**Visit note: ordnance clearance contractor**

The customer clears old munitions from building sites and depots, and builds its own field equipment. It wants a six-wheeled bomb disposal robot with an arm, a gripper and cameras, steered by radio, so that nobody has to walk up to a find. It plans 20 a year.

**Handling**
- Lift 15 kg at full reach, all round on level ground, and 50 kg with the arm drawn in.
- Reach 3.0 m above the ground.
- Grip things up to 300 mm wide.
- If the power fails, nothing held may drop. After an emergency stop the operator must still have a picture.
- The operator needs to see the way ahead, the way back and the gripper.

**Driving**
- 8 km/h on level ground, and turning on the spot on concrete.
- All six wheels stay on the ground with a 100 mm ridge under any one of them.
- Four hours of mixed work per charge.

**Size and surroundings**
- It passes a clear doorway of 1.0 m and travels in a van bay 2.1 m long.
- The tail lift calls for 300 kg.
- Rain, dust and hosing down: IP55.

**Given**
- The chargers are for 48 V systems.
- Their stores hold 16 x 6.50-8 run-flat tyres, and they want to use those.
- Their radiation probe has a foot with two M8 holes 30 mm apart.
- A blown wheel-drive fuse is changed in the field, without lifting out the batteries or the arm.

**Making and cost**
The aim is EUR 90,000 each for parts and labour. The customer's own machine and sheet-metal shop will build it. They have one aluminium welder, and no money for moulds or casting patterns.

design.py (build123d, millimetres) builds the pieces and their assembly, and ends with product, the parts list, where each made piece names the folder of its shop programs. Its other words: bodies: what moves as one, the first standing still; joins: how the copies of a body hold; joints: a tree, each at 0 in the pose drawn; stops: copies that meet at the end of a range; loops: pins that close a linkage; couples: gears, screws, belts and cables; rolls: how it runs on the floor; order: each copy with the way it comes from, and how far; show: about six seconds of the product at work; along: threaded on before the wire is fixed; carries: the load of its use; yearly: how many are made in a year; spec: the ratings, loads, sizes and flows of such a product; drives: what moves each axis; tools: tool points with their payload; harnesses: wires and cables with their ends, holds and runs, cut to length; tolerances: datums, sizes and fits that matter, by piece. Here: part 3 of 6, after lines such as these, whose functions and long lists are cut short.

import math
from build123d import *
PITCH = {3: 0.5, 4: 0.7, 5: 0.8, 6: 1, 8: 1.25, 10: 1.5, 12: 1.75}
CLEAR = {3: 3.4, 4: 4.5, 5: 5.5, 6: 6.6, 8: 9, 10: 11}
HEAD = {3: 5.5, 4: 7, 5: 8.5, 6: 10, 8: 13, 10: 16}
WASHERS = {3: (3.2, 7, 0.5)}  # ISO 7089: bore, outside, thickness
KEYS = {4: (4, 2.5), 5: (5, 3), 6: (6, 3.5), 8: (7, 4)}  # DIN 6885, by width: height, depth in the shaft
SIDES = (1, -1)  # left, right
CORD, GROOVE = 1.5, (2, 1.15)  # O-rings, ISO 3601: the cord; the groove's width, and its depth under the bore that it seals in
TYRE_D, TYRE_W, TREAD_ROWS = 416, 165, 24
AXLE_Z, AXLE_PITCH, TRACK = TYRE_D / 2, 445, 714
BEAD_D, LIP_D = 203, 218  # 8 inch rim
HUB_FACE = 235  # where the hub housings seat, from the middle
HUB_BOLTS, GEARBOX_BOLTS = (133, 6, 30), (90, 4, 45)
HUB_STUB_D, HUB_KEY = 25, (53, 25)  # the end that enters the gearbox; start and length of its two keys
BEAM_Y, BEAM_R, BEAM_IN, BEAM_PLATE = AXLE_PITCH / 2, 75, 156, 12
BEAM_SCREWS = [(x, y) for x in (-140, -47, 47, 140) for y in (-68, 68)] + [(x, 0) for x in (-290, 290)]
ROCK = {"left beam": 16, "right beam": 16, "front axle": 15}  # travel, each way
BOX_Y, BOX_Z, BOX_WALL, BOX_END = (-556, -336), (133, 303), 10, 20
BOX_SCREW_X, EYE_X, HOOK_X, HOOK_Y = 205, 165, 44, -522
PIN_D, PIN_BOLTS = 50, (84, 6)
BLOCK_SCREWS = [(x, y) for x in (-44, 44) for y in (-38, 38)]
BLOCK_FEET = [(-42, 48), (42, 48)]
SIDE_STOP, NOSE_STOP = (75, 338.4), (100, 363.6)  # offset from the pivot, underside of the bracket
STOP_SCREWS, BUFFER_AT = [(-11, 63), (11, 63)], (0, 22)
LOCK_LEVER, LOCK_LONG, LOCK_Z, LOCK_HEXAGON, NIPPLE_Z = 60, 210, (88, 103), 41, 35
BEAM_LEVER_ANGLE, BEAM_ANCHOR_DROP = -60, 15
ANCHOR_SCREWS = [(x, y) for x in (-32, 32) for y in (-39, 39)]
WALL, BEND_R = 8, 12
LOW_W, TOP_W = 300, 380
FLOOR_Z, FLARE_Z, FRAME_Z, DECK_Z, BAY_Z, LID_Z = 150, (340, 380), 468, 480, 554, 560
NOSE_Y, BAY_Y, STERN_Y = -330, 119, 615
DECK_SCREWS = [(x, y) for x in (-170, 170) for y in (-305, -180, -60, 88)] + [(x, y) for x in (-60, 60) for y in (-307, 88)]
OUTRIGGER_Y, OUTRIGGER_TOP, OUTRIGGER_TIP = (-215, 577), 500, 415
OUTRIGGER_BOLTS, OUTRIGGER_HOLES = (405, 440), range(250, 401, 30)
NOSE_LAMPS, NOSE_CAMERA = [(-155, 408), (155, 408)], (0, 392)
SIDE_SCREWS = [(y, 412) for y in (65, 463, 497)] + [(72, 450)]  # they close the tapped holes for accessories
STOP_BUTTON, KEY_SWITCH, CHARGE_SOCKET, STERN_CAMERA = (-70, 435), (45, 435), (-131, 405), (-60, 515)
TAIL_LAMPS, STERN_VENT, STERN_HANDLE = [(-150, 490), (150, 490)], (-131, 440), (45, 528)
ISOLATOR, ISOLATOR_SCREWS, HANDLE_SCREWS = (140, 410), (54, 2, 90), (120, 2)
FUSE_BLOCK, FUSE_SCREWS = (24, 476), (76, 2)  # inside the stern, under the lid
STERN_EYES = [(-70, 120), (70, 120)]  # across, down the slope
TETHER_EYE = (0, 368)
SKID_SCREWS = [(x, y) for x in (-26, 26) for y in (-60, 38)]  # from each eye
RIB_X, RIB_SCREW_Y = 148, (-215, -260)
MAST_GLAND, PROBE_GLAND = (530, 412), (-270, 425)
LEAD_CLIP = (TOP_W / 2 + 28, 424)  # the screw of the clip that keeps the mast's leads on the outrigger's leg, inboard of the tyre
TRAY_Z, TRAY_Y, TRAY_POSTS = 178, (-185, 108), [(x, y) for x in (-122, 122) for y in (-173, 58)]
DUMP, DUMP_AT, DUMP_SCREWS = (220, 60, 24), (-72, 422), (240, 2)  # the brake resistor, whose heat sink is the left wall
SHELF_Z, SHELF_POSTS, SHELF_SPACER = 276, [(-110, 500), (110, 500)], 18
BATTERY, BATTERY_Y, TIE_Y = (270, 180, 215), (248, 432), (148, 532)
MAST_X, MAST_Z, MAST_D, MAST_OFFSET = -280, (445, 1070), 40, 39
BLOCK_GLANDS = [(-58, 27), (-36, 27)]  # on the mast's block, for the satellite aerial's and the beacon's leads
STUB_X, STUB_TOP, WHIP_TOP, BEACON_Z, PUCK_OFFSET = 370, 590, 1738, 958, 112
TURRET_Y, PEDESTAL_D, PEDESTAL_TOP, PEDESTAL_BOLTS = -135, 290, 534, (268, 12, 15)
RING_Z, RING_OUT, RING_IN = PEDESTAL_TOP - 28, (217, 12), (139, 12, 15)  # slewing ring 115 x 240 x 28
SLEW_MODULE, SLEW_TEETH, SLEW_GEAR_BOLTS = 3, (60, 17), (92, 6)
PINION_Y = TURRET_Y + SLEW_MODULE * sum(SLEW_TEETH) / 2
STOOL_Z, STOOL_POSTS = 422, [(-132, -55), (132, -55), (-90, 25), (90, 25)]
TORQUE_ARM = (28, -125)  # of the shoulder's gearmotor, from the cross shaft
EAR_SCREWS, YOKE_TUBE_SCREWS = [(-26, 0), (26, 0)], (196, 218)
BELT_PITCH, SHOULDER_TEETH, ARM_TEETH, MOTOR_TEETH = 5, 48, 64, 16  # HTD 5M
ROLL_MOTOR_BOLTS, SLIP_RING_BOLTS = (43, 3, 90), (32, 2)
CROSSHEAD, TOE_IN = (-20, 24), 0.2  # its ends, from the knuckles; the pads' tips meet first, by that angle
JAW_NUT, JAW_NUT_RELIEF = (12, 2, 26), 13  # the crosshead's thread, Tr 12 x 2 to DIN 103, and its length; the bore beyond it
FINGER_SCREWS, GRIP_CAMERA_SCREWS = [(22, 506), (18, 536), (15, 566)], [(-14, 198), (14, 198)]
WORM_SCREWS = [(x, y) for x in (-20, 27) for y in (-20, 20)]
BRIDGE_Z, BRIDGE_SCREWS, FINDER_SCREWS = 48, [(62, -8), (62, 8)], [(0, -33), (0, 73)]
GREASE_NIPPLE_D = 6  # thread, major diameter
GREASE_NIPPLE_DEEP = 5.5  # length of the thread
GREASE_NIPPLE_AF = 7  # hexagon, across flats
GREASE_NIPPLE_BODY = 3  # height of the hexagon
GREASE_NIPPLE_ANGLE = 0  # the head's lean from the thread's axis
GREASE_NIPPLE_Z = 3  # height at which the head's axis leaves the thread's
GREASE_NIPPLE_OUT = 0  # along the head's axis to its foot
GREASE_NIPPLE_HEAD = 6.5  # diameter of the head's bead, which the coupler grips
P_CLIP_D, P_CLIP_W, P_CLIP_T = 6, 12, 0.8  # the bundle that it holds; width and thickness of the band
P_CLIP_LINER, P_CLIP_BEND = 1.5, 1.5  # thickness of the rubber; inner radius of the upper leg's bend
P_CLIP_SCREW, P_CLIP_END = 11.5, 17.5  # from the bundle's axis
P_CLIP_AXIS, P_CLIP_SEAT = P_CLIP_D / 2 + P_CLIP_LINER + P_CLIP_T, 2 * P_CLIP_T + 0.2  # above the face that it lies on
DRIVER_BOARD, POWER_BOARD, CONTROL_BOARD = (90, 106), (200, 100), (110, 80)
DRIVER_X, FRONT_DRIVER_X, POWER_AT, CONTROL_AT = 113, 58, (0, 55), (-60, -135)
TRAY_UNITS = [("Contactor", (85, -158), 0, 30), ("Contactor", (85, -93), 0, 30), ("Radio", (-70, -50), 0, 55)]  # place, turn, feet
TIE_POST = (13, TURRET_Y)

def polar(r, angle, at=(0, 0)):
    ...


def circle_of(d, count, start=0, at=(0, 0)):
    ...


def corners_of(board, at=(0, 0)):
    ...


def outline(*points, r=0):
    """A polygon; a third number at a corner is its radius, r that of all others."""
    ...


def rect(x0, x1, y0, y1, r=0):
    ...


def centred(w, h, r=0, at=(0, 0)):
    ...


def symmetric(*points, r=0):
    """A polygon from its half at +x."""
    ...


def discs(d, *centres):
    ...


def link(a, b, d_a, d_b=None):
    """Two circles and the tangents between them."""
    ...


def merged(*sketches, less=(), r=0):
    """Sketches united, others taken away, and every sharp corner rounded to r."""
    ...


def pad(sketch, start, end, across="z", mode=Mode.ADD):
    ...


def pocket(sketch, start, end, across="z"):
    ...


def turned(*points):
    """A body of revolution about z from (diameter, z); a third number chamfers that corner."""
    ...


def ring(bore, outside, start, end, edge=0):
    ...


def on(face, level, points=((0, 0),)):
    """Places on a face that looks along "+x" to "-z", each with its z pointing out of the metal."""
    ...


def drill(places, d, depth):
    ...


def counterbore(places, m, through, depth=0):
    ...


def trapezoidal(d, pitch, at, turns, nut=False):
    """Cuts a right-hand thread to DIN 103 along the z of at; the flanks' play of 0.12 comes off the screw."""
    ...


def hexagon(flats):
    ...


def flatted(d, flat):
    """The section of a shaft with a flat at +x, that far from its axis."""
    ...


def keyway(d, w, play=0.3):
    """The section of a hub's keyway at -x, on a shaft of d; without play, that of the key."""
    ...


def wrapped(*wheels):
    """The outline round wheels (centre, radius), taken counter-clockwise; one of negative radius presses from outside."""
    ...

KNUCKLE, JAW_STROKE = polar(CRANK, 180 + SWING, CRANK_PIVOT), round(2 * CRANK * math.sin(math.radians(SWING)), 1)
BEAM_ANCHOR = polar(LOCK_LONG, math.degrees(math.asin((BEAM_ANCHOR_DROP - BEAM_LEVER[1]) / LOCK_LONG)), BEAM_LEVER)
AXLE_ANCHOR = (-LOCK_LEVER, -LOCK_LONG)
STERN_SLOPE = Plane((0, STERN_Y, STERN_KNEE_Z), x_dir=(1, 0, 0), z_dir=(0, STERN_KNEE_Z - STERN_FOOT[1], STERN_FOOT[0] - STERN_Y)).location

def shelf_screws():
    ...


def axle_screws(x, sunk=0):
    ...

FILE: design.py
# ---------------------------------------------------------------- standard parts
def make_screw(standard, m, long):
    key = {3: 2.5, 4: 3, 5: 4, 6: 5, 8: 6, 10: 8}[m] if standard == "ISO4762" else {3: 2, 4: 2.5, 5: 3, 6: 4, 8: 5, 10: 6}[m]
    shank = [(0, -long), (m, -long, min(0.12 * m, 0.6))]
    with BuildPart() as screw:
        if standard == "ISO4762":
            turned(*shank, (m, 0), (HEAD[m], 0), (HEAD[m], m, 0.07 * m), (0, m))
            pocket(hexagon(key), 0.45 * m, m)
        elif standard == "ISO7380":
            d, high = min(1.9 * m, max(1.75 * m, 9.5)), 0.55 * m
            turned(*shank, (m, 0), (d, 0), (d, 0.15 * high), (0.8 * d, 0.62 * high), (0.48 * d, high), (0, high))
            pocket(hexagon(key), 0.3 * high, high)
        elif standard == "ISO10642":
            turned(*shank, (m, -0.62 * m), (2.24 * m, 0), (0, 0))
            pocket(hexagon(key), -0.44 * m, 0)
        elif standard == "ISO4026":
            turned(*shank, (m, 0), (0, 0))
            pocket(hexagon(m / 2), -0.45 * m, 0)
        else:
            turned(*shank, (m, 0), (0, 0))
            pad(hexagon(HEAD[m]), 0, 0.64 * m)
    return screw.part


def make_nut(m):
    with BuildPart() as nut:
        pad(hexagon(HEAD[m]), 0, {6: 5.2, 8: 6.8, 10: 8.4}[m])
        drill(on("-z", 0), m, m)
    return nut.part


def make_standoff(m, long):
    with BuildPart() as post:
        pad(hexagon({3: 5.5, 4: 7, 5: 8}[m]), 0, long)
        ring(0, m, -1.5 * m, 0)
        drill(on("+z", long), m, min(2.6 * m, long - 0.8))
    return post.part


def make_ring(bore, outside, wide, edge=0.3):
    with BuildPart() as race:
        ring(bore, outside, 0, wide, edge)
    return race.part


def make_o_ring(bore):
    with BuildPart() as seal:
        Torus((bore + CORD) / 2, CORD / 2)
    return seal.part


def make_bearing_inner(size):
    bore, split, outside, wide = BEARINGS[size][:4]
    return make_ring(bore, split, wide, 0)


def make_bearing_outer(size):
    bore, split, outside, wide = BEARINGS[size][:4]
    return make_ring(split + 0.2, outside, wide)


def make_locknut(bore, outside, wide):
    with BuildPart() as nut:
        turned((bore, 0), ((bore + outside) / 2, 0), (outside, 1.5), (outside, wide), (bore, wide))
        pocket(merged(*[centred(4, 4, at=p) for p in circle_of(outside, 4)]), 0, wide)
    return nut.part


def make_wheel_bearing_cup():
    with BuildPart() as cup:
        turned((44.1, 0), (55, 0, 0.6), (55, 13), (51.6, 13))
    return cup.part


def make_wheel_bearing_cone():
    with BuildPart() as cone:  # rollers and cage as one band
        turned((30, 0), (36, 0), (36, 1.5), (44.85, 1.5), (51.5, 13), (50, 15), (42, 15), (42, 17), (30, 17, 0.6))
    return cone.part


def make_hub_seal():
    with BuildPart() as seal:
        turned((40, 0), (62.3, 0, 0.6), (62.3, 7, 0.6), (56, 7), (56, 2), (44.5, 2), (44.5, 6.5), (40, 5), (42.5, 2), (40, 0.7))
    return seal.part


def make_lip_seal(bore, outside, wide):
    middle = (bore + outside) / 2
    with BuildPart() as seal:  # 0.3 over its seat, as ISO 6194 gives for a rubber-covered ring
        turned((middle, 0), (outside + 0.3, 0, 0.4), (outside + 0.3, wide, 0.4), (bore + 1, wide), (bore, 0.3 * wide), (bore + 1, 0.2 * wide), (middle, 0.7 * wide))
    return seal.part


def make_roll_bearing_cup():
    with BuildPart() as cup:
        turned((63.1, 0), (72, 0, 0.6), (72, 12), (68.6, 12))
    return cup.part


def make_roll_bearing_cone():
    with BuildPart() as cone:  # rollers and cage as one band
        turned((50, 0), (55, 0), (55, 1.2), (63.55, 1.2), (68.5, 12), (67, 13), (59, 13), (59, 15), (50, 15, 0.6))
    return cone.part


def make_tyre():
    middle, r, w, bead = TRACK / 2 - HUB_FACE, TYRE_D / 2, TYRE_W / 2, BEAD_D / 2
    section = lambda *half: Pos(0, 0, middle) * (Plane.XZ * outline(*half, *[(p[0], -p[1], *p[2:]) for p in half[-2::-1]]))
    with BuildPart() as row:
        revolve(Rot(0, 0, 180) * section((r - 62, w - 7), (r - 11, w + 2, 26), (r + 2, 0, 200)), Axis.Z)
        lugs = [outline((-16, 0), (0, 36), (14, 36), (2, 0), (14, -36), (0, -36))]
        lugs += [outline((17, s * 42), (22, s * 95), (42, s * 95), (34, s * 42)) for s in SIDES]
        pad(Pos(0, middle) * merged(*lugs), r - 52, r + 5, "x", Mode.INTERSECT)
    with BuildPart() as tyre:  # drawn without its insert, and with its beads unstretched
        revolve(section((bead - 2.1, 65), (bead + 9, 65), (r - 70, w, 45), (r - 21, w - 7, 30), (r - 8, 0, 200)), Axis.Z)
        add([row.part.rotate(Axis.Z, 360 * k / TREAD_ROWS, transform=True) for k in range(TREAD_ROWS)])
        revolve(section((bead - 3, 52), (bead + 12, 55), (r - 68, w - 9, 36), (r - 30, w - 15, 22), (r - 18, 0, 190)), Axis.Z, mode=Mode.SUBTRACT)
    return tyre.part


def make_buffer():
    with BuildPart() as buffer:
        turned((0, -12), (8, -12), (8, 0), (40, 0), (40, 25), (0, 25))
    return buffer.part


def make_eye_bolt():
    with BuildPart() as bolt:
        turned((0, -17), (10, -17), (10, 0), (25, 0), (25, 4), (16, 9), (0, 9))
        with Locations(Plane.XZ.location * Pos(0, 25)):
            Torus(17.5, 5)
    return bolt.part


def make_gland(bore, thread=16):
    with BuildPart() as gland:
        turned((0, -8), (thread, -8), (thread, 0), (thread + 2, 0), (thread + 2, 18, 2.5), (0, 18))
        pad(hexagon(1.2 * thread), 0, 4)
        drill(on("+z", 18), bore, 26)
    return gland.part


def make_drain():
    with BuildPart() as drain:
        turned((0, -5), (5, -5, 0.5), (5, 0), (6.5, 0), (6.5, 4, 0.8), (0, 4))
        pad(hexagon(8), 0, 3)
        drill(on("-z", -5), 3, 7)
    return drain.part


def make_grease_nipple_nipple():
    lean = math.radians(GREASE_NIPPLE_ANGLE)
    along = (math.sin(lean), 0, math.cos(lean))
    with BuildPart() as nipple:
        Cylinder(GREASE_NIPPLE_D / 2, GREASE_NIPPLE_DEEP, align=(Align.CENTER, Align.CENTER, Align.MAX))
        chamfer(nipple.edges().group_by(Axis.Z)[0], 0.6)
        with BuildSketch():
            RegularPolygon(GREASE_NIPPLE_AF / 2, 6, major_radius=False, rotation=30)  # a flat faces +x
        extrude(amount=GREASE_NIPPLE_BODY)
        with BuildSketch(Plane(origin=(0, 0, GREASE_NIPPLE_Z), x_dir=(along[2], 0, -along[0]), z_dir=(0, -1, 0))):  # half the head
            f = GREASE_NIPPLE_OUT
            Polygon((0, 0), (3, 0), (3, f), (2.45, f + 1.4), (2.45, f + 2.8), (GREASE_NIPPLE_HEAD / 2, f + 3.8), (GREASE_NIPPLE_HEAD / 2, f + 4.9), (1.6, f + 7.5), (0, f + 7.5), align=None)
        revolve(axis=Axis((0, 0, GREASE_NIPPLE_Z), along))
        with Locations(Plane(origin=(0, 0, GREASE_NIPPLE_Z), x_dir=(along[2], 0, -along[0]), z_dir=along).offset(GREASE_NIPPLE_OUT + 7.5)):
            Cylinder(1, 1, mode=Mode.SUBTRACT)
            with Locations((0, 0, -0.9)):
                Sphere(0.9)  # the ball that closes it
        with Locations((0, 0, -GREASE_NIPPLE_DEEP)):
            Cylinder(1.25, GREASE_NIPPLE_DEEP + GREASE_NIPPLE_Z, align=(Align.CENTER, Align.CENTER, Align.MIN), mode=Mode.SUBTRACT)
    return nipple.part


def make_shoulder_screw():
    with BuildPart() as screw:
        turned((0, -48), (12, -48, 1), (12, -30), (15.96, -30, 0.4), (15.96, 0), (24, 0), (24, 11, 1), (0, 11))
        pocket(hexagon(8), 4, 11)
    return screw.part


def make_clevis_pin():
    with BuildPart() as pin:
        turned((0, -34), (13.96, -34, 0.8), (13.96, -30.3), (13.4, -30.3), (13.4, -29.2), (13.96, -29.2), (13.96, 0), (19, 0), (19, 3, 0.6), (0, 3))
    return pin.part


def make_circlip():
    with BuildPart() as clip:  # without its lugs
        pad(merged(discs(17.6), less=[discs(13.4), rect(0, 10, -1, 1)]), 0, 1)
    return clip.part


def make_thumb_screw():
    with BuildPart() as screw:
        turned((0, -16), (6, -16, 0.6), (6, 0), (12, 0), (12, 10), (24, 10, 0.5), (24, 15, 0.5), (0, 15))
    return screw.part


def make_handle():
    feet = circle_of(*HANDLE_SCREWS)
    half = HANDLE_SCREWS[0] / 2
    with BuildPart() as bow:
        pad(merged(symmetric((half + 6, 0), (half + 6, 40, 22)), less=[symmetric((half - 6, 0), (half - 6, 30, 12))]), -9, 9, "y")
        drill(on("-z", 0, feet), 6, 12)
    return bow.part


def make_socket_cap():
    with BuildPart() as cap:
        turned((19.5, 3), (25, 3), (25, 28, 2), (0, 28), (0, 13), (19.5, 13))
    return cap.part


def make_star_knob():
    with BuildPart() as knob:
        turned((0, -20), (10, -20), (10, 0), (18, 0), (18, 12), (0, 12))
        pad(merged(discs(40), less=[discs(12, *circle_of(44, 6))], r=2), 12, 25)
    return knob.part


def make_clamping_lever():
    with BuildPart() as lever:  # lever and toothed insert as one
        for x, z, wide, high in ((0, 22, 14, 11), (24, 27, 12, 9), (51, 38, 14, 10), (78, 43, 15, 9)):
            with BuildSketch(Plane.YZ.offset(x)):
                with Locations((0, z)):
                    Ellipse(wide / 2, high / 2)
        loft()
        fillet(lever.edges().group_by(Axis.X)[-1], 2)
        turned((0, -40), (10, -40, 1), (10, 0), (16, 0, 0.5), (16, 8), (22, 8), (19, 31, 1.5), (0, 31))
    return lever.part


def make_p_clip_band():
    r, bend, upper = P_CLIP_AXIS - P_CLIP_T / 2, P_CLIP_BEND + P_CLIP_T / 2, P_CLIP_SEAT - P_CLIP_T / 2
    fall = math.degrees(math.asin((P_CLIP_AXIS - upper - bend) / (r + bend)))
    x = polar(r + bend, fall)[0]
    with BuildPart() as band:
        with BuildLine(Plane.XZ) as path:
            Line((P_CLIP_END, P_CLIP_T / 2), (0, P_CLIP_T / 2))
            CenterArc((0, P_CLIP_AXIS), r, -90, -270 - fall)
            CenterArc((x, upper + bend), bend, 180 - fall, 90 + fall)
            Line((x, upper), (P_CLIP_END, upper))
        with BuildSketch(Plane((P_CLIP_END, 0, P_CLIP_T / 2), x_dir=(0, 1, 0), z_dir=(-1, 0, 0))):
            Rectangle(P_CLIP_W, P_CLIP_T)
        sweep(path=path.line)
        drill(on("+z", P_CLIP_SEAT, [(P_CLIP_SCREW, 0)]), 5.3, P_CLIP_SEAT)
        fillet(band.edges().filter_by(Axis.Z).group_by(Axis.X)[-1], 0.4 * P_CLIP_W)
    return band.part


def make_p_clip_liner():
    with BuildPart() as liner:  # without the lips that grip the band's edges
        pad(merged(discs(P_CLIP_D + 2 * P_CLIP_LINER, (0, P_CLIP_AXIS)), less=[discs(P_CLIP_D, (0, P_CLIP_AXIS))]), -P_CLIP_W / 2 - 1, P_CLIP_W / 2 + 1, "y")
    return liner.part


def make_key(form, w, long):
    with BuildPart() as key:  # x = 0 on the keyseat's floor; form A has round ends
        pad(link((0, w / 2), (0, long - w / 2), w) if form == "A" else rect(-w / 2, w / 2, 0, long), 0, KEYS[w][0], "x")
    return key.part


# ---------------------------------------------------------------- drives
def planetary_gearbox(output, deep):
    with BuildPart() as case:
        turned((0, -60), (100, -60, 2), (100, 0, 1), (59.95, 0), (59.95, 3), (output + 0.2, 3), (output + 0.2, -deep), (0, -deep))
        drill(on("+z", 0, circle_of(*GEARBOX_BOLTS)), 6, 14)
    return case.part


def braked_motor(d, long):
    back = -60 - long
    with BuildPart() as motor:
        turned((0, back - 26), (74, back - 26, 3), (74, back - 2), (66, back - 2), (66, back), (d, back, 2), (d, -60, 1), (0, -60))
    return motor.part


def make_wheel_motor_shaft():
    with BuildPart() as shaft:
        turned((0, -27.8), (40, -27.8), (40, 4), (HUB_STUB_D, 4, 0.5), (HUB_STUB_D, -25.3), (0, -25.3))
        for turn in (0, 180):
            pocket(Rot(0, 0, turn) * keyway(HUB_STUB_D, 8), -25.3, 4)
    return shaft.part


def make_lock_cylinder():
    with BuildPart() as case:  # from its eye; the valve stands on its side
        pad(merged(discs(32), rect(0, 28, -11, 11)), -8.45, 8.45)
        pad(discs(24), 23, 60, "x")
        pad(discs(42), 60, 145, "x")
        pad(discs(30, (103, 0)), 0, 58)
        drill(on("+z", 8.45), 16, 16.9)
        drill(on("+x", 145), 14.1, 120)
        drill(on("+x", 131), 32, 56)
    return case.part


def make_lock_rod():
    with BuildPart() as rod:
        pad(discs(14), 42, 168, "x")
        pad(discs(31.9), 93, 113, "x")
        pad(merged(rect(168, LOCK_LONG, -14, 14), discs(28, (LOCK_LONG, 0))), -14.5, 14.5)
        pocket(rect(176, LOCK_LONG + 14, -14, 14), -7.6, 7.6)
        drill(on("+z", 14.5, [(LOCK_LONG, 0)]), 14, 29)
    return rod.part


def keyed_shaft(d, long, key, start):
    with BuildPart() as shaft:
        turned((0, -19.8), (25, -19.8), (25, 3.5), (d, 3.5), (d, long, 0.6), (0, long))
        pad(rect(0, d / 2 + 0.4 * key, -key / 2, key / 2), start, long - 3)
    return shaft.part


def make_slewing_outer_ring():
    with BuildPart() as race:
        turned((178.5, 0), (240, 0, 1.4), (240, 28, 1.4), (178.5, 28), (178.5, 22), (194.5, 14), (178.5, 6))
        counterbore(on("+z", 28, circle_of(*RING_OUT)), 8, 28)
    return race.part

def make_slewing_inner_ring():
    with BuildPart() as race:
        turned((115, 0, 1.4), (178, 0), (178, 6), (194.3, 14), (178, 22), (178, 28), (115, 28, 1.4))
        drill(on("+z", 28, circle_of(*RING_IN)), 8, 28)
    return race.part


def make_turret_seal():
    with BuildPart() as seal:
        turned((169, 2), (172, 2), (182, 0), (183, 0.8), (175, 3.4), (183, 3.4), (183, 8), (169, 8))
    return seal.part


def make_shoulder_motor():
    with BuildPart() as case:  # from the cross shaft; its torque arm stands on a rubber mount
        pad(centred(56, 56, 5), 35, 95, "x")
        pad(discs(55, (65, 0)), -165, -28, "y")
        pad(link(TORQUE_ARM, (50, TORQUE_ARM[1]), 15), -15, -11)
        drill(on("+x", 95), 22.2, 60)
        drill(on("+z", -11, [TORQUE_ARM]), CLEAR[4], 4)
    return case.part


def make_shoulder_motor_hub():
    with BuildPart() as hub:
        pad(merged(discs(22), less=[discs(12), Rot(0, 0, 90) * keyway(12, 4)]), 23, 96, "x")
        drill(on("+z", 11, [(29, 0)]), 5, 7)
    return hub.part


def make_torque_mount():
    with BuildPart() as mount:
        turned((0, -10), (4, -10), (4, 0), (15, 0), (15, 15), (4, 15), (4, 10), (0, 10))
    return mount.part


def reducer_case(size):
    with BuildPart() as case:
        ring(size["carrier"] + 0.2, size["case"], size["start"], size["long"] - 2, 0.8)
        ring(size["case"] - 2, size["flange"], size["seat"], size["seat"] + 11)
        drill(on("-z", size["seat"], circle_of(*size["case_bolts"])), CLEAR[size["case_m"]], 11)
    return case.part


def reducer_carrier(size):
    with BuildPart() as carrier:
        ring(32.2, size["carrier"], 0, size["long"], 0.5)
        counterbore(on("+z", size["long"], circle_of(*size["bolts"])), size["m"], size["long"])
    return carrier.part


def reducer_input(size):
    with BuildPart() as shaft:
        ring(22, 32, 4, size["long"] + 15, 0.5)
        pad(keyway(32, 6, 0), size["long"] + 2, size["long"] + 14)
    return shaft.part


def flat_motor(d, back, front):
    with BuildPart() as stator:
        turned((0, back), (d, back, 1), (d, 0), (d + 19, 0), (d + 19, 4), (d, 4), (d, front, 2), (12.2, front), (12.2, 2), (0, 2))
        drill(on("+z", 4, circle_of(d + 10, 4)), CLEAR[4], 4)
    return stator.part


def flat_motor_shaft(front):
    with BuildPart() as shaft:
        ring(0, 12, 2.2, front + 15, 0.5)
        pad(keyway(12, 4, 0), front + 2, front + 14)
    return shaft.part


def pulley_radius(teeth):
    return teeth * BELT_PITCH / math.pi / 2 - 0.57


def pulley(teeth, bore, key, m):
    d = 2 * pulley_radius(teeth)
    with BuildPart() as wheel:
        pad(merged(discs(d), less=[discs(3.2, *circle_of(d - 1, teeth, 180 / teeth))]), 1.5, 11.5)
        for z in (0, 11.5):
            ring(0, d + 5, z, z + 1.5)
        drill(on("+z", 13), bore, 13)
        pocket(keyway(bore, key), 0, 13)
        drill(on("+x", d / 2 + 1, [(0, 6.5)]), m, d / 2)
    return wheel.part


def belt(span, teeth, *idlers):
    wheels = [((0, 0), pulley_radius(teeth)), *[(at, -BEARINGS["6004"][2] / 2) for at in idlers], ((span, 0), pulley_radius(MOTOR_TEETH))]
    with BuildPart() as loop:  # drawn without its teeth
        pad(merged(wrapped(*[(at, r + 1.75 * (r > 0)) for at, r in wheels]), less=[wrapped(*[(at, r - 1.75 * (r < 0)) for at, r in wheels])]), 2, 11)
    return loop.part


def screw_motor(long):
    with BuildPart() as case:
        turned((0, -long), (38, -long, 1), (38, -42), (37, -42), (37, -40), (38, -40), (38, 0), (28.95, 0), (28.95, 2), (10.2, 2), (10.2, -15), (0, -15))
        pad(merged(link(*EAR_SCREWS, 10), less=[discs(30)]), -5, 0)
        drill(on("+z", 0, EAR_SCREWS), CLEAR[4], 5)
    return case.part


def screw_motor_shaft():
    with BuildPart() as shaft:
        ring(0, 10, -14.8, 20, 0.4)
        pocket(rect(4, 6, -5, 5), 2.5, 20)
    return shaft.part


def lead_screw(d, long):
    with BuildPart() as screw:  # end machined for two thrust bearings, a locknut M15 x 1 and the motor's shaft
        turned((0, 3), (14.97, 3, 0.6), (14.97, 30), (25, 30, 0.5), (25, 38, 0.5), (d, 38), (d, long, 1), (0, long))
        pocket(flatted(10, 4), 3, 21)
    return screw.part


def make_jaw_screw():
    d, pitch, _ = JAW_NUT
    with BuildPart() as screw:
        add(lead_screw(d, 123))
        pocket(merged(discs(d + 1), less=[discs(9.4)]), 38, 41.5)
        trapezoidal(d, pitch, Pos(0, 0, KNUCKLE[1] + CROSSHEAD[0] - 139 + pitch / 2), 42)
    return screw.part


def make_roll_motor():
    with BuildPart() as case:
        turned((0, -135), (40, -135, 1), (40, -50), (52, -50, 1), (52, 0), (31.95, 0), (31.95, 3), (14.2, 3), (14.2, -15), (0, -15))
        drill(on("+z", 0, circle_of(*ROLL_MOTOR_BOLTS)), 4, 9)
    return case.part


def make_tube_plug(bore=0):
    with BuildPart() as plug:  # its ribs, 1 oversize when free, as one squeezed band
        turned((bore, 0), (26, 0), (26, -12), (MAST_D - 9.9, -12, 1), (MAST_D - 9.9, 0), (MAST_D, 0), (MAST_D, 3, 1.5), (bore, 3))
    return plug.part


def make_rail_plug():
    with BuildPart() as plug:  # its ribs, 1 oversize when free, as one squeezed band
        pad(centred(20, 20, 2), 0, 3)
        pad(merged(centred(16.06, 16.06, 1), less=[centred(12, 12)]), -11, 0)
    return plug.part


def make_roll_motor_shaft():
    with BuildPart() as shaft:
        ring(0, 13.97, -14.8, 25, 0.5)
        pad(Rot(0, 0, 180) * keyway(14, 5, 0), 4, 24.5)
    return shaft.part


def make_slip_ring_stator():
    with BuildPart() as case:
        turned((0, -35), (22, -35, 1), (22, 0), (8.2, 0), (8.2, -12), (0, -12))
        pad(merged(link(*circle_of(*SLIP_RING_BOLTS), 9), less=[discs(20)]), -10, -7)
        drill(on("+z", -7, circle_of(*SLIP_RING_BOLTS)), CLEAR[3], 3)
    return case.part


def make_head_motor():
    with BuildPart() as case:
        pad(rect(-25, 33, -25, 25, 7), 0, 28)
        pad(discs(26, (0, 14)), 33, 80, "x")
        drill(on("+z", 28), 28.2, 28)
        drill(on("+z", 28, WORM_SCREWS), CLEAR[4], 28)
    return case.part


def make_head_motor_hub():
    with BuildPart() as hub:
        turned((0, 0), (23.5, 0), (23.5, 1), (28, 1), (28, 29), (0, 29))
        pocket(flatted(20, 9), 0, 29)
        drill(on("-z", 0), 20, 2)
    return hub.part


# ---------------------------------------------------------------- electrical units
def make_battery():
    with BuildPart() as case:
        pad(centred(*BATTERY[:2], 8), 0, BATTERY[2])
        pad(discs(16, (-90, 0), (90, 0)), BATTERY[2], BATTERY[2] + 5)
        pad(discs(6, (-90, 0), (90, 0)), BATTERY[2] + 5, BATTERY[2] + 15)
        for s in SIDES:  # lifting handles
            pad(Pos(0, BATTERY[2]) * merged(symmetric((62, 0), (62, 36, 14)), less=[symmetric((52, 0), (52, 27, 8))]), s * 112, s * 130, "x")
    return case.part


def footed_unit(body, high, span, studs=0):
    with BuildPart() as unit:
        pad(body, 0, high)
        if studs:
            pad(discs(6, (-studs, 0), (studs, 0)), high, high + 9)
        pad(link((-span, 0), (span, 0), 12), 0, 4)
        drill(on("+z", 4, [(-span, 0), (span, 0)]), CLEAR[4], 4)
    return unit.part


def panel_unit(d, high, thread, behind, lens=0):
    """A round head on a threaded body."""
    face = [(lens, high), (lens - 3, high - 3), (0, high - 3)] if lens else [(0, high)]
    with BuildPart() as unit:
        turned((0, -behind), (thread, -behind), (thread, 0), (d, 0), (d, high, min(2, d / 16)), *face)
    return unit.part


def make_stop_button():
    with BuildPart() as button:
        turned((0, -45), (20, -45), (20, -18), (22, -18), (22, 0), (30, 0), (30, 11), (20, 11), (20, 20), (40, 20), (40, 36, 5), (0, 36))
    return button.part


def make_key_switch():
    with BuildPart() as switch:
        turned((0, -45), (20, -45), (20, -18), (22, -18), (22, 0), (30, 0), (30, 9, 1.5), (0, 9))
        pad(symmetric((4, 9), (4, 16), (11, 20, 3), (11, 38, 6)), -1.2, 1.2, "x")
    return switch.part


def make_isolator():
    feet = circle_of(*ISOLATOR_SCREWS)
    with BuildPart() as switch:
        turned((0, -38), (38, -38, 1), (38, 0), (30, 0), (30, 22, 2), (16, 22), (16, 36), (0, 36))
        pad(merged(discs(48), link(*feet, 14), r=4), 0, 4)
        pad(link((-13, 0), (13, 0), 16), 34, 52)
        pad(discs(6, (0, -10), (0, 10)), -47, -38)
        drill(on("+z", 4, feet), CLEAR[5], 4)
    return switch.part


def make_gap_pad():
    with BuildPart() as sheet:  # under a wheel driver's bridge, squeezed to the standoffs' height
        pad(rect(-28, 26, 9, 38), 0, 6.5)
    return sheet.part


def make_whip():
    top = WHIP_TOP - MAST_Z[1] - 6
    with BuildPart() as whip:
        turned((0, -14), (16, -14), (16, 0), (38, 0), (38, 36, 6), (20, 36), (19, top - 22), (22, top - 22), (22, top, 3), (0, top))
    return whip.part


def make_probe():
    with BuildPart() as probe:
        pad(rect(290, 326, -52, 4, 4), 0, 118)
        pad(rect(240, 326, -15, 15, 4), 0, 5)
        drill(on("+z", 5, [(x, 0) for x in OUTRIGGER_HOLES[:2]]), CLEAR[8], 5)
    return probe.part


def make_gripper_camera():
    with BuildPart() as camera:
        pad(link((-8, 16), (8, 16), 32), -38, 38, "x")
        drill(on("+y", 24, [(x, 16) for x in (-26, 0, 26)]), 15, 4)
        counterbore(on("+z", 32, [(x, 0) for x, y in GRIP_CAMERA_SCREWS]), 4, 32, 3)
    return camera.part


def make_range_finder():
    with BuildPart() as case:
        pad(centred(44, 92, 5, (0, 20)), 0, 28)
        pad(link(*FINDER_SCREWS, 12), 0, 3)
        drill(on("-y", -26, [(-10, 17), (10, 17)]), 13, 2)
        drill(on("+z", 3, FINDER_SCREWS), CLEAR[4], 3)
    return case.part


def barrel_module(long, lens):
    with BuildPart() as module:
        turned((0, 19 - long), (55.9, 19 - long, 2), (55.9, 19), (lens + 16, 19), (lens, 11), (0, 11))
    return module.part


def make_tray_mount():
    with BuildPart() as mount:
        ring(0, 20, 0, 20)
        drill(on("-z", 0) + on("+z", 20), 6, 7)
    return mount.part


def make_tie_mount():
    with BuildPart() as mount:
        pad(centred(19, 19, 2), 0, 1.5)
        pad(merged(rect(-5, 5, 1.5, 5), less=[rect(-2.5, 2.5, 1.5, 3.5)]), -4, 4, "y")
    return mount.part


# ---------------------------------------------------------------- layout: every copy's place, body and step
SCREW_KINDS = {"Cap": "ISO4762", "High-tensile": "ISO4762", "Button": "ISO7380", "Sunk": "ISO10642", "Set": "ISO4026", "Hex": "ISO4017"}
# Ball bearings: bore, split between the rings, outside, width, grams, name
BEARINGS = {"6001": (12, 17.1, 28, 8, 22, "BEARING 6001"), "6804": (20, 23.8, 32, 7, 18, "BEARING 6804"),
            "6004": (20, 27, 42, 12, 69, "BEARING 6004"), "61808": (40, 45, 52, 7, 33, "sealed thin section ball bearing 61808, 40 x 52 x 7")}
LOCKNUTS = {"KM2": (15, 25, 5, 1), "KM4": (20, 32, 6, 1), "KM6": (30, 45, 7, 1.5), "KM10": (50, 70, 11, 1.5), "slim M50": (50, 60, 6, 1.5)}
FLIP = Rot(180, 0, 0)
X, Y, Z = Vector(1, 0, 0), Vector(0, 1, 0), Vector(0, 0, 1)
places, bodies, joins, hardware = {}, {"hull": []}, [], {}


def bought(name, grams, finish="steel", material="steel", threads=()):
    return {"bought": name, "grams": grams, "finish": finish, "material": material, **({"threads": list(threads)} if threads else {})}


def tapped(d, start, end, pitch=0, outside=False):
    return {"male": outside, "d": d, "pitch": pitch or PITCH[d], "from": list(start), "to": list(end)}


def female(d, start, end, points=((0, 0),), pitch=0):
    return [tapped(d, (*p, start), (*p, end), pitch) for p in points]


def male(d, start, end, pitch=0):
    return [tapped(d, (0, 0, start), (0, 0, end), pitch, True)]


def point(frame, *xyz):
    return (frame * Pos(*xyz)).position


def heading(frame, way=Z):
    return point(frame, *way) - frame.position


def sideways(s, x, y, z):
    """A frame on the left or right side: its z points outward, its x to the stern."""
    return Plane((s * x, y, z), x_dir=Y, z_dir=X * s).location


def forward(origin):
    """A frame whose z points ahead and whose y points up."""
    return Plane(origin, x_dir=X, z_dir=-Y).location


def copy(piece, body, at):
    places.setdefault(piece, []).append(at)
    name = f"{piece}-{len(places[piece])}"
    bodies.setdefault(body, []).append(name)
    return name


def join(how, first, *others):
    joins.extend([first, other, how] for other in others)


class Bench:
    """The steps in which one sub-assembly goes together."""

    def __init__(self, name):
        self.name, self.steps = name, []

    def put(self, copies, way=None, travel=60, **words):
        self.steps.append({"put": list(copies), **({"from": list(way), "travel": travel} if way else {}), **words})
        return copies

    def fit(self, piece, body, at, way=None, travel=60, **words):
        return self.put([copy(piece, body, at)], way, travel, **words)[0]

    def take(self, other, way=None, travel=200, **words):
        self.steps.append({"group": other.name, "steps": other.steps})
        self.put(["@" + other.name], way, travel, **words)

    def place(self, piece, body, frame, seats, travel, then):
        """Fasteners on their seats; then: their further way out, where the straight one is barred."""
        copies, out = [copy(piece, body, frame * at) for at in seats], heading(frame * seats[0])
        return self.put(copies, path=[list(move) for move in (out * travel, *then)]) if then else self.put(copies, out, travel)

    def screw(self, kind, m, long, body, frame, seats, *then):
        # Every screw and nut is set with thread locker, which also seals it, and is not listed as a join
        piece, strong = f"{kind} screw M{m}x{long}", kind == "High-tensile"
        hardware[piece] = {"bought": f"{SCREW_KINDS[kind]} M{m}x{long}" + " 12.9" * strong, "finish": "blackened steel" if strong else "stainless steel"}
        return self.place(piece, body, frame, seats, long + 2, then)

    def key(self, form, w, long, d, body, frame, *then):
        """A parallel key at +x of a shaft of d."""
        piece, size = f"Key {w}x{long}", f"{w} x {KEYS[w][0]} x {long}"
        hardware[piece] = bought(f"parallel key DIN 6885 {form} {size}", round(w * KEYS[w][0] * long / 127, 1))
        self.fit(piece, body, frame * Pos(d / 2 - KEYS[w][1], 0), path=[list(move) for move in (heading(frame, X) * 5, *then)])

    def settable(self, m, long, body, frame, seats):
        """Cap screws on washers, in holes 1.5 wider than they are: what they hold shifts to tension its belt."""
        hardware[f"Washer M{m}"] = {"bought": f"ISO7089 M{m}", "finish": "stainless steel"}
        self.place(f"Washer M{m}", body, frame, seats, 10, ())
        self.screw("Cap", m, long, body, frame, [at * Pos(0, 0, WASHERS[m][2]) for at in seats])

    def dowels(self, body, frame, seats, base):
        for at in seats:
            join("press", self.fit("Dowel pin", body, frame * at * Pos(0, 0, -12), heading(frame * at), 20), base)

    def nuts(self, m, body, frame, seats, *then):
        hardware[f"Nut M{m}"] = {"bought": f"ISO4032 M{m}", "finish": "stainless steel"}
        return self.place(f"Nut M{m}", body, frame, seats, 10 if then else 25, then)

    def standoffs(self, m, long, body, frame, points, *then):
        piece = f"Standoff M{m}x{long}"
        threads = male(m, 0, -1.5 * m) + female(m, long, long - min(2.6 * m, long - 0.8))
        hardware[piece] = bought(f"hexagon standoff M{m} x {long}, male and female", round(0.02 * m * m * long, 1), "zinc steel", threads=threads)
        return self.place(piece, body, frame, [Pos(*p) for p in points], 12, then)

    def board(self, piece, size, body, frame, lift=6):
        self.standoffs(3, lift, body, frame, corners_of(size))
        name = self.fit(piece, body, frame * Pos(0, 0, lift), heading(frame))
        self.screw("Cap", 3, 6, body, frame, on("+z", lift + 1.6, corners_of(size)))
        return name

    def bearing(self, size, fixed, moving, at, housing, way):
        *_, grams, name = BEARINGS[size]
        for part, share in (("outer", 0.6), ("inner", 0.4)):
            hardware[f"Bearing {size} {part}"] = bought(name, round(grams * share), "ground steel")
        outer, inner = self.put([copy(f"Bearing {size} outer", fixed, at), copy(f"Bearing {size} inner", moving, at)], way, 50)
        if housing:
            join("press", outer, housing)
        return inner

    def locknut(self, size, body, at, travel=30):
        bore, outside, wide, pitch = LOCKNUTS[size]
        hardware["Locknut " + size] = bought(f"self-locking shaft nut {size}, M{bore} x {pitch}", round((outside ** 2 - bore ** 2) * wide / 170), threads=female(bore, 0, wide, pitch=pitch))
        return self.fit("Locknut " + size, body, at, heading(at), travel)


line, joints, couples, drives, stops, loops = Bench("robot"), [], [], [], [], []
HERE = Location()


def hinge(name, parent, at, axis, travel=None, **words):
    joints.append({"name": name, "type": "hinge", "on": parent, "moves": name, "at": list(at), "axis": list(axis), **({"range": list(travel)} if travel else {}), **words})


def drive(joint, by, rated, peak, speed, brake=True):
    # Ratings follow from motor and gearing; ranges and speeds are the controller's
    drives.append({"joint": joint, "by": list(by), "rated": rated, "peak": peak, "speed": speed, "brake": brake})


def couple(follows, leads, between, **words):
    couples.append({"follows": follows, "drive": leads, "between": list(between), **words})


# Deck, pivot blocks, beam plates, axle ends, hub housings, the lids and covers of turret cheeks, arm and wrist, the socket block,
# the head plate and the head column lie on flange sealant, which is not drawn
# Hull: TIG welded
floor = line.fit("Hull floor", "hull", Pos(0, 0, FLOOR_Z))
walls = [line.fit(piece, "hull", HERE, X * s) for piece, s in (("Left hull side", 1), ("Right hull side", -1))]
nose = line.fit("Nose plate", "hull", Pos(0, NOSE_Y, 0), -Y)
stern = line.fit("Stern plate", "hull", HERE, Y)
deck_frame = line.fit("Deck frame", "hull", Pos(0, 0, FRAME_Z), Z, 120)
bulkhead = line.fit("Bulkhead", "hull", Pos(0, BAY_Y, FRAME_Z), Z, 100)
bay_frame = line.fit("Bay frame", "hull", Pos(0, 0, BAY_Z), Z)
for wall in walls:
    join("weld", wall, floor, nose, stern, deck_frame, bulkhead, bay_frame)
join("weld", nose, floor, deck_frame)
join("weld", bulkhead, deck_frame, bay_frame)
join("weld", stern, floor, bay_frame)

# Pivots: each frame's y points down, and its z into the hull
PIVOTS = {body: Plane((x, y, AXLE_Z), x_dir=inward.cross(Z), z_dir=inward).location
          for body, x, y, inward in (("left beam", LOW_W / 2, BEAM_Y, -X), ("right beam", -LOW_W / 2, BEAM_Y, X), ("front axle", 0, NOSE_Y, Y))}
for body, frame in PIVOTS.items():
    block = line.fit("Side pivot block" if "beam" in body else "Front pivot block", "hull", frame, path=[list(heading(frame) * 40), [0, 0, 420]])
    line.screw("Sunk", 8, 20, "hull", frame, on("-z", 0, BLOCK_SCREWS))
    line.screw("Sunk", 8, 20, "hull", HERE, on("-z", FLOOR_Z, [tuple(point(frame, x, 0, z))[:2] for x, z in BLOCK_FEET]))
    line.fit("Grease nipple", "hull", frame * on("+y", 50, [(0, NIPPLE_Z)])[0], -Z, 20)
    for at in (frame, frame * Pos(0, 0, 70) * FLIP):
        bush = line.fit("Pivot bush", "hull", at, -heading(at), 40)
        join("press", bush, block, line.fit("Pivot seal", "hull", at * Pos(0, 0, -5.7), -heading(at), 10))


def hub_module(wheel, carrier, frame):
    bench, out = Bench(wheel + " hub"), heading(frame)
    housing = bench.fit("Hub housing", carrier, frame)
    cups, cones = zip(*[(copy("Wheel bearing cup", carrier, at), copy("Wheel bearing cone", wheel, at)) for at in (frame * Pos(0, 0, 124), frame * Pos(0, 0, 109) * FLIP)])
    bench.put([cups[0], cones[0]], out)
    seal = bench.fit("Hub seal", carrier, frame * Pos(0, 0, 150) * FLIP, out)
    shaft = bench.fit("Hub shaft", wheel, frame, out, 90)
    bench.put([cups[1], cones[1]], -out, 130)
    bench.locknut("KM6", wheel, frame * Pos(0, 0, 92) * FLIP, 110)
    for turn in (0, 180):
        bench.key("B", 8, HUB_KEY[1], HUB_STUB_D, wheel, frame * Pos(0, 0, HUB_KEY[0]) * Rot(0, 0, turn), out * -90)
    face = frame * Pos(0, 0, 78)
    unit = bench.put([copy("Wheel gearbox", carrier, face), copy("Wheel motor", carrier, face), copy("Wheel motor shaft", wheel, face)], -out, 130)
    for p in circle_of(*GEARBOX_BOLTS):
        bench.screw("Cap", 6, 20, carrier, frame, on("+z", 88, [p]), heading(frame, (*p, 0)))
    join("press", housing, *cups, seal)
    join("press", shaft, *cones)
    hinge(wheel, carrier, frame.position, X)
    drive(wheel, unit[::2], 60, 120, 756)  # full torque up to 60 rpm; beyond that the driver holds the supply at 9 A
    return bench


def fit_hub(bench, wheel, carrier, frame):
    bench.take(hub_module(wheel, carrier, frame), heading(frame), 80)
    bench.screw("Cap", 8, 25 if "beam" in carrier else 20, carrier, frame, on("+z", 12, circle_of(*HUB_BOLTS)))
    wheel_frames[wheel] = frame


def fit_driver(bench, body, frame, wall):
    """A wheel driver, whose bridge is cooled by the metal under it."""
    join("glue", bench.fit("Gap pad", body, frame, heading(frame)), wall)
    return bench.board("Driver board", DRIVER_BOARD, body, frame)


wheel_frames, driver_boards = {}, {}
for hand, s in zip(("left", "right"), SIDES):
    body, frame = hand + " beam", sideways(s, BEAM_IN, BEAM_Y, AXLE_Z)
    bench, face = Bench(body), sideways(s, HUB_FACE, BEAM_Y, AXLE_Z)
    beam = bench.fit("Beam", body, frame)
    bench.fit("Pivot pin", body, PIVOTS[body], X * s, 180)
    bench.screw("Sunk", 8, 20, body, PIVOTS[body], on("+z", -6, circle_of(*PIN_BOLTS)))
    driver_boards[body] = [fit_driver(bench, body, frame * Rot(0, 0, turn) * Pos(DRIVER_X, 0, 10), beam) for turn in (180, 0)]
    bench.fit("Beam plate", body, face, X * s)
    bench.screw("Cap", 6, 16, body, face, on("+z", -6.5, BEAM_SCREWS))
    for axle, y in (("middle", 0), ("rear", AXLE_PITCH)):
        fit_hub(bench, f"{hand} {axle} wheel", body, sideways(s, HUB_FACE, y, AXLE_Z))
    line.take(bench, X * s, 150)

body, frame = "front axle", Pos(0, -AXLE_PITCH, AXLE_Z)
bench, carrier = Bench(body), Bench("front drivers")
bench.fit("Axle box", body, frame)
bench.fit("Pivot pin", body, PIVOTS[body], path=[[0, -125, 0], [300, 0, 0]])
bench.screw("Sunk", 8, 20, body, PIVOTS[body], on("+z", -6, circle_of(*PIN_BOLTS)))
shelf = Pos(0, -AXLE_PITCH, BOX_Z[0] + BOX_WALL)
plate = carrier.fit("Driver carrier", body, shelf)
driver_boards[body] = [fit_driver(carrier, body, shelf * Pos(s * FRONT_DRIVER_X, 0, 6) * Rot(0, 0, -90), plate) for s in SIDES]
bench.take(carrier, X, 350)
bench.screw("Sunk", 6, 16, body, frame, on("-z", BOX_Z[0] - AXLE_Z, [(0, -30), (0, 30)]))
for hand, s in zip(("left", "right"), SIDES):
    bench.fit(hand.capitalize() + " axle end", body, frame * Pos(s * HUB_FACE, 0, 0), X * s)
    seats = axle_screws(s * BOX_SCREW_X)
    for row in (seats[:-4], seats[-4:-2], seats[-2:]):
        bench.screw("Button", 6, 20, body, frame, row)
    fit_hub(bench, hand + " front wheel", body, sideways(s, HUB_FACE, -AXLE_PITCH, AXLE_Z))
    bench.fit("Eye bolt", body, Pos(s * EYE_X, HOOK_Y, BOX_Z[1]), Z)
    hook = Pos(s * HOOK_X, HOOK_Y, BOX_Z[1])
    bench.fit("Tow hook", body, hook, Z)
    bench.screw("Cap", 8, 25, body, hook, on("+z", 12, [(0, 32), (0, 54)]))
line.take(bench, -Y, 150)

# Pivot locks. Their valves are open only while the robot drives with its arm drawn in, and beams and axle then follow the ground, damped.
# At rest, with the arm out and without power they are shut, and the hull stands on all six tyres.
LOCKS = {}
for (body, frame), angle, anchor in zip(PIVOTS.items(), (BEAM_LEVER_ANGLE, 180 - BEAM_LEVER_ANGLE, 180), (BEAM_ANCHOR, (-BEAM_ANCHOR[0], BEAM_ANCHOR[1]), AXLE_ANCHOR)):
    line.locknut("KM10", body, frame * Pos(0, 0, 76), 30)
    join("press", line.fit("Lock lever", body, frame * Rot(0, 0, angle), heading(frame), 20), f"Pivot pin-{len(LOCKS) + 1}")
    eye, fork = (point(frame, *p, sum(LOCK_Z) / 2) for p in (anchor, polar(LOCK_LEVER, angle)))
    at = Plane(eye, x_dir=fork - eye, z_dir=heading(frame) * (1 if body == "front axle" else -1)).location
    LOCKS[body] = at, [copy("Lock cylinder", body + " lock", at), copy("Lock rod", body + " lock rod", at)]
    axis = Y if body == "front axle" else X
    hinge(body, "hull", frame.position, axis, (-ROCK[body], ROCK[body]), holds_by=LOCKS[body][1])
    hinge(body + " lock", "hull", eye, axis)
    joints.append({"name": body + " lock rod", "type": "slide", "on": body + " lock", "moves": body + " lock rod", "at": list(fork), "axis": list(heading(at, X))})
    loops.append({"between": [body + " lock rod", body], "at": list(fork), "axis": list(axis)})
bench, foot = Bench("beam locks"), Pos(0, BEAM_Y + BEAM_ANCHOR[0], FLOOR_Z + WALL)
bench.fit("Beam anchor", "hull", foot)
for body in ("left beam", "right beam"):
    at, unit = LOCKS[body]
    bench.put(unit, heading(at), 30)
    bench.fit("Shoulder screw", "hull", at * Pos(0, 0, 8.5), heading(at), 50)
line.take(bench, path=[[0, 40, 0], [0, 0, 420]])
line.screw("Sunk", 8, 20, "hull", foot, on("-z", -WALL, ANCHOR_SCREWS))


def pin_lock(body, turn):
    head = LOCKS[body][0] * Pos(LOCK_LONG, 0) * turn * Pos(0, 0, 14.5)
    pin = line.fit("Clevis pin", body + " lock rod", head, path=[list(heading(head) * 36), [-55, 0, 0], [0, 0, 320]] if body == "front axle" else [list(heading(head) * 36)])
    join("snap", line.fit("Circlip", body + " lock rod", head * Pos(0, 0, -30.25), -heading(head), 6), pin)


pin_lock("left beam", FLIP)
pin_lock("right beam", FLIP)

# Bump stops
for body, meets, wall, (offset, z) in (("left beam", "Beam-1", Pos(TOP_W / 2, BEAM_Y) * Rot(0, 0, -90), SIDE_STOP), ("right beam", "Beam-2", Pos(-TOP_W / 2, BEAM_Y) * Rot(0, 0, 90), SIDE_STOP),
                                       ("front axle", "Axle box-1", Pos(0, NOSE_Y) * Rot(0, 0, 180), NOSE_STOP)):
    for s in SIDES:
        at = wall * Pos(s * offset, 0, z)
        bench = Bench(f"{body} stop {'a' if s > 0 else 'b'}")
        bench.fit("Stop bracket", "hull", at)
        buffer = bench.fit("Buffer", "hull", at * Pos(*BUFFER_AT) * FLIP, -Z)
        line.take(bench, heading(at, Y), 50)
        line.screw("Cap", 10, 25, "hull", at, on("+y", 16, STOP_SCREWS))
        lever = at.position - PIVOTS[body].position
        stops.append({"joint": body, "at": math.copysign(ROCK[body], -lever.X if body == "front axle" else lever.Y), "between": [meets, buffer]})

# Outriggers and panel fittings
for y in OUTRIGGER_Y:
    for turn in (0, 180):
        at = Pos(0, y, 0) * Rot(0, 0, turn)
        line.fit("Outrigger", "hull", at, heading(at, X))
        line.screw("Cap", 8, 25, "hull", at, on("-x", TOP_W / 2 - WALL, [(0, z) for z in OUTRIGGER_BOLTS]), heading(at, X) * -80, Z * 200)
for piece, seats in (("Nose lamp", on("-y", NOSE_Y, NOSE_LAMPS)), ("Drive camera", on("-y", NOSE_Y, [NOSE_CAMERA]) + on("+y", STERN_Y, [STERN_CAMERA])),
                     ("Charge socket", on("+y", STERN_Y, [CHARGE_SOCKET])), ("Tail lamp", on("+y", STERN_Y, TAIL_LAMPS)), ("Vent", on("+y", STERN_Y, [STERN_VENT])),
                     ("Stop collar", on("+y", STERN_Y, [STOP_BUTTON])), ("Stop button", on("+y", STERN_Y + 1.5, [STOP_BUTTON])), ("Key switch", on("+y", STERN_Y, [KEY_SWITCH])),
                     ("Isolator", on("+y", STERN_Y, [ISOLATOR])), ("Handle", on("+y", STERN_Y, [STERN_HANDLE])), ("Fuse block", on("-y", STERN_Y - WALL, [FUSE_BLOCK])),
                     ("Panel nut", on("-y", STERN_Y - WALL, [STOP_BUTTON, KEY_SWITCH])),
                     ("Gland", on("+x", TOP_W / 2, [PROBE_GLAND])), ("Mast gland", on("-x", -TOP_W / 2, [MAST_GLAND]))):
    for at in seats:
        line.fit(piece, "hull", at, heading(at), 50)
line.screw("Button", 5, 12, "hull", places["Isolator"][0], on("+z", 4, circle_of(*ISOLATOR_SCREWS)))
line.screw("Cap", 6, 16, "hull", places["Handle"][0], on("-z", -WALL, circle_of(*HANDLE_SCREWS)), Y * -30, Z * 60)
line.screw("Cap", 4, 12, "hull", places["Fuse block"][0], on("+z", 4, circle_of(*FUSE_SCREWS)), Y * -40, Z * 110)
for at in [STERN_SLOPE * Pos(*eye) for eye in STERN_EYES]:
    line.fit("Skid plate", "hull", at, heading(at), 20)
    line.screw("Button", 6, 12, "hull", at, on("+z", 6, SKID_SCREWS))
    line.fit("Eye bolt", "hull", at * Rot(0, 0, 90), heading(at), 50)
    line.nuts(10, "hull", at, on("-z", -WALL))
at, = on("+y", STERN_Y, [TETHER_EYE])
line.fit("Eye bolt", "hull", at * Rot(0, 0, 90), Y, 50)
line.nuts(10, "hull", at, on("-z", -WALL), Y * -70, Z * 220)
for face, s in (("+x", 1), ("-x", -1)):
    line.screw("Button", 6, 8, "hull", HERE, on(face, s * TOP_W / 2, SIDE_SCREWS))
dump, = on("-x", TOP_W / 2 - WALL, [DUMP_AT])
line.fit("Brake resistor", "hull", dump, path=[[-80, 0, 0], [0, 0, 200]])
line.screw("Cap", 4, 12, "hull", dump, on("+z", 4, circle_of(*DUMP_SCREWS)), X * -80, Z * 200)

# Electronics tray
bench, tray = Bench("electronics"), Pos(0, 0, TRAY_Z + 4)
line.put([copy("Tray mount", "hull", Pos(*p, FLOOR_Z + WALL)) for p in TRAY_POSTS], Z)
line.screw("Sunk", 6, 12, "hull", HERE, on("-z", FLOOR_Z, TRAY_POSTS))
bench.fit("Electronics tray", "hull", Pos(0, 0, TRAY_Z))
bench.board("Power board", POWER_BOARD, "hull", tray * Pos(*POWER_AT))
bench.board("Control board", CONTROL_BOARD, "hull", tray * Pos(*CONTROL_AT))
for piece, at, turn, span in TRAY_UNITS:
    bench.fit(piece, "hull", tray * Pos(*at) * Rot(0, 0, turn), Z)
    bench.screw("Cap", 4, 8, "hull", tray, on("+z", 4, circle_of(2 * span, 2, turn, at)))
tie_post, = bench.standoffs(4, 70, "hull", tray, [TIE_POST])
line.take(bench, path=[[0, 0, 120], [0, -40, 0], [0, 0, 300]])
line.screw("Cap", 6, 10, "hull", tray, on("+z", 0, TRAY_POSTS))
at, unit = LOCKS["front axle"]
line.put(unit, path=[[-45, 0, 0], [0, 0, 320]])
line.fit("Shoulder screw", "hull", at * Pos(0, 0, 8.5), Y, 50)
pin_lock("front axle", HERE)

# Mast, accessory post and probe: they are wired while the hull is open
MAST = Pos(MAST_X, OUTRIGGER_Y[1] + MAST_OFFSET, 0)
CLIP = Plane((-LEAD_CLIP[0], OUTRIGGER_Y[1], LEAD_CLIP[1] - P_CLIP_SCREW), x_dir=Z, z_dir=-X).location
line.put([copy("P-clip band", "hull", CLIP), copy("P-clip liner", "hull", CLIP)], -X, 30)
line.screw("Button", 5, 12, "hull", CLIP, on("+z", P_CLIP_SEAT, [(P_CLIP_SCREW, 0)]))
mast = Bench("mast")
join("weld", mast.fit("Mast", "hull", MAST * Pos(0, 0, MAST_Z[0])), mast.fit("Mast plate", "hull", MAST * Pos(0, 0, MAST_Z[1]), Z))
join("press", mast.fit("Mast bush", "hull", MAST * Pos(0, 0, MAST_Z[0]) * FLIP, -Z), "Mast-1")
mast.fit("Whip", "hull", MAST * Pos(0, 0, MAST_Z[1] + 6), Z)
mast.fit("Satellite puck", "hull", MAST * Pos(-PUCK_OFFSET, 0, MAST_Z[1] + 6), Z)
mast.fit("Beacon", "hull", MAST * on("+x", MAST_D / 2, [(0, BEACON_Z)])[0], X)
for piece, at in (("Mast block", Pos(MAST_X, OUTRIGGER_Y[1], OUTRIGGER_TOP)), ("Post block", Pos(STUB_X, OUTRIGGER_Y[0], OUTRIGGER_TOP) * Rot(0, 0, 180))):
    line.fit(piece, "hull", at, Z)
    line.screw("Cap", 8, 60, "hull", at, on("+z", 45, [(-30, 0), (30, 0)]))
    if at.position.X < 0:
        line.put([copy("Block gland", "hull", at * Pos(*p, 46)) for p in BLOCK_GLANDS], Z)
        line.take(mast, Z, 130)
    else:
        post = line.fit("Accessory post", "hull", at * Pos(0, MAST_OFFSET, MAST_Z[0] - OUTRIGGER_TOP), Z, 130)
        join("press", line.fit("Tube plug", "hull", at * Pos(0, MAST_OFFSET, STUB_TOP - OUTRIGGER_TOP), Z), post)
    line.screw("Set", 8, 30, "hull", at, on("-y", MAST_OFFSET - MAST_D / 2 - 30, [(0, 12), (0, 34)]))
PROBE = Pos(0, OUTRIGGER_Y[0], OUTRIGGER_TOP)
line.fit("Probe", "hull", PROBE, Z)
line.screw("Cap", 8, 20, "hull", PROBE, on("+z", 5, [(x, 0) for x in OUTRIGGER_HOLES[:2]]))

# Slewing unit on the deck
bench, axis = Bench("slewing unit"), Pos(0, TURRET_Y, 0)
bench.fit("Deck", "hull", Pos(0, 0, DECK_Z))
bench.fit("Pedestal", "hull", axis * Pos(0, 0, DECK_Z), Z)
bench.screw("Cap", 8, 20, "hull", axis, on("+z", DECK_Z + 9, circle_of(*PEDESTAL_BOLTS)))
for at in on("+z", DECK_Z, [(s * RIB_X, 0) for s in SIDES]):
    bench.fit("Deck rib", "hull", at, Z)
    bench.screw("Cap", 4, 20, "hull", at, on("-z", FRAME_Z - DECK_Z, [(0, y) for y in RIB_SCREW_Y]))
bench.put([copy("Slewing outer ring", "hull", axis * Pos(0, 0, RING_Z)), copy("Slewing inner ring", "turret", axis * Pos(0, 0, RING_Z))], Z)
bench.screw("Cap", 8, 35, "hull", axis, on("+z", PEDESTAL_TOP - 8.5, circle_of(*RING_OUT)))
hub = Bench("turret hub")
join("press", hub.fit("Turret hub", "turret", axis * Pos(0, 0, PEDESTAL_TOP)), hub.fit("Turret seal", "turret", axis * Pos(0, 0, PEDESTAL_TOP), -Z, 90))
bench.take(hub, Z, 100)
slewing_gear = bench.fit("Slewing gear", "turret", axis * Pos(0, 0, 440), -Z)
bench.screw("Cap", 8, 25, "turret", axis, on("-z", 450, circle_of(*SLEW_GEAR_BOLTS)))
stool, face = Bench("turret drive"), Pos(0, PINION_Y, STOOL_Z) * Rot(0, 0, 90)
stool.fit("Motor stool", "hull", Pos(0, 0, STOOL_Z))
unit = stool.put([copy("Turret gearbox", "hull", face), copy("Turret motor", "hull", face), copy("Turret motor shaft", "turret pinion", face)], -Z)
stool.screw("Cap", 6, 20, "hull", face, on("+z", 10, circle_of(*GEARBOX_BOLTS)))
pinion = stool.fit("Slewing pinion", "turret pinion", face * Pos(0, 0, 17), Z)
stool.screw("Set", 5, 8, "turret pinion", face * Pos(0, 0, 17), on("-x", -19, [(0, -3.5)]))
stool.put([copy("Stool post", "hull", Pos(*p, STOOL_Z + 10)) for p in STOOL_POSTS], Z)
bench.take(stool, -Z, 60)
bench.screw("Cap", 8, 55, "hull", HERE, on("+z", DECK_Z - 5, STOOL_POSTS))
line.take(bench, Z, 300)
line.screw("Cap", 8, 16, "hull", HERE, on("+z", DECK_Z - 5, DECK_SCREWS))
hinge("turret", "hull", (0, TURRET_Y, RING_Z), Z, (-180, 180))
hinge("turret pinion", "hull", face.position, Z)
couple("turret pinion", "turret", (pinion, slewing_gear), ratio=-SLEW_TEETH[0] / SLEW_TEETH[1])
drive("turret", unit[::2], 400, 600, 15)

# Batteries
line.put([copy("Shelf post", "hull", Pos(*p, FLOOR_Z + WALL)) for p in SHELF_POSTS], Z, 420)
line.screw("Sunk", 8, 20, "hull", HERE, on("-z", FLOOR_Z, SHELF_POSTS))
line.put([copy("Shelf spacer", "hull", Pos(*p, SHELF_Z - SHELF_SPACER)) for p in shelf_screws()[2:]], Z, 320)
line.fit("Battery shelf", "hull", Pos(0, 0, SHELF_Z), Z, 310)

for long, seats in ((20, SHELF_POSTS), (40, shelf_screws()[2:])):
    line.screw("Sunk", 8, long, "hull", HERE, on("+z", SHELF_Z + 8, seats))
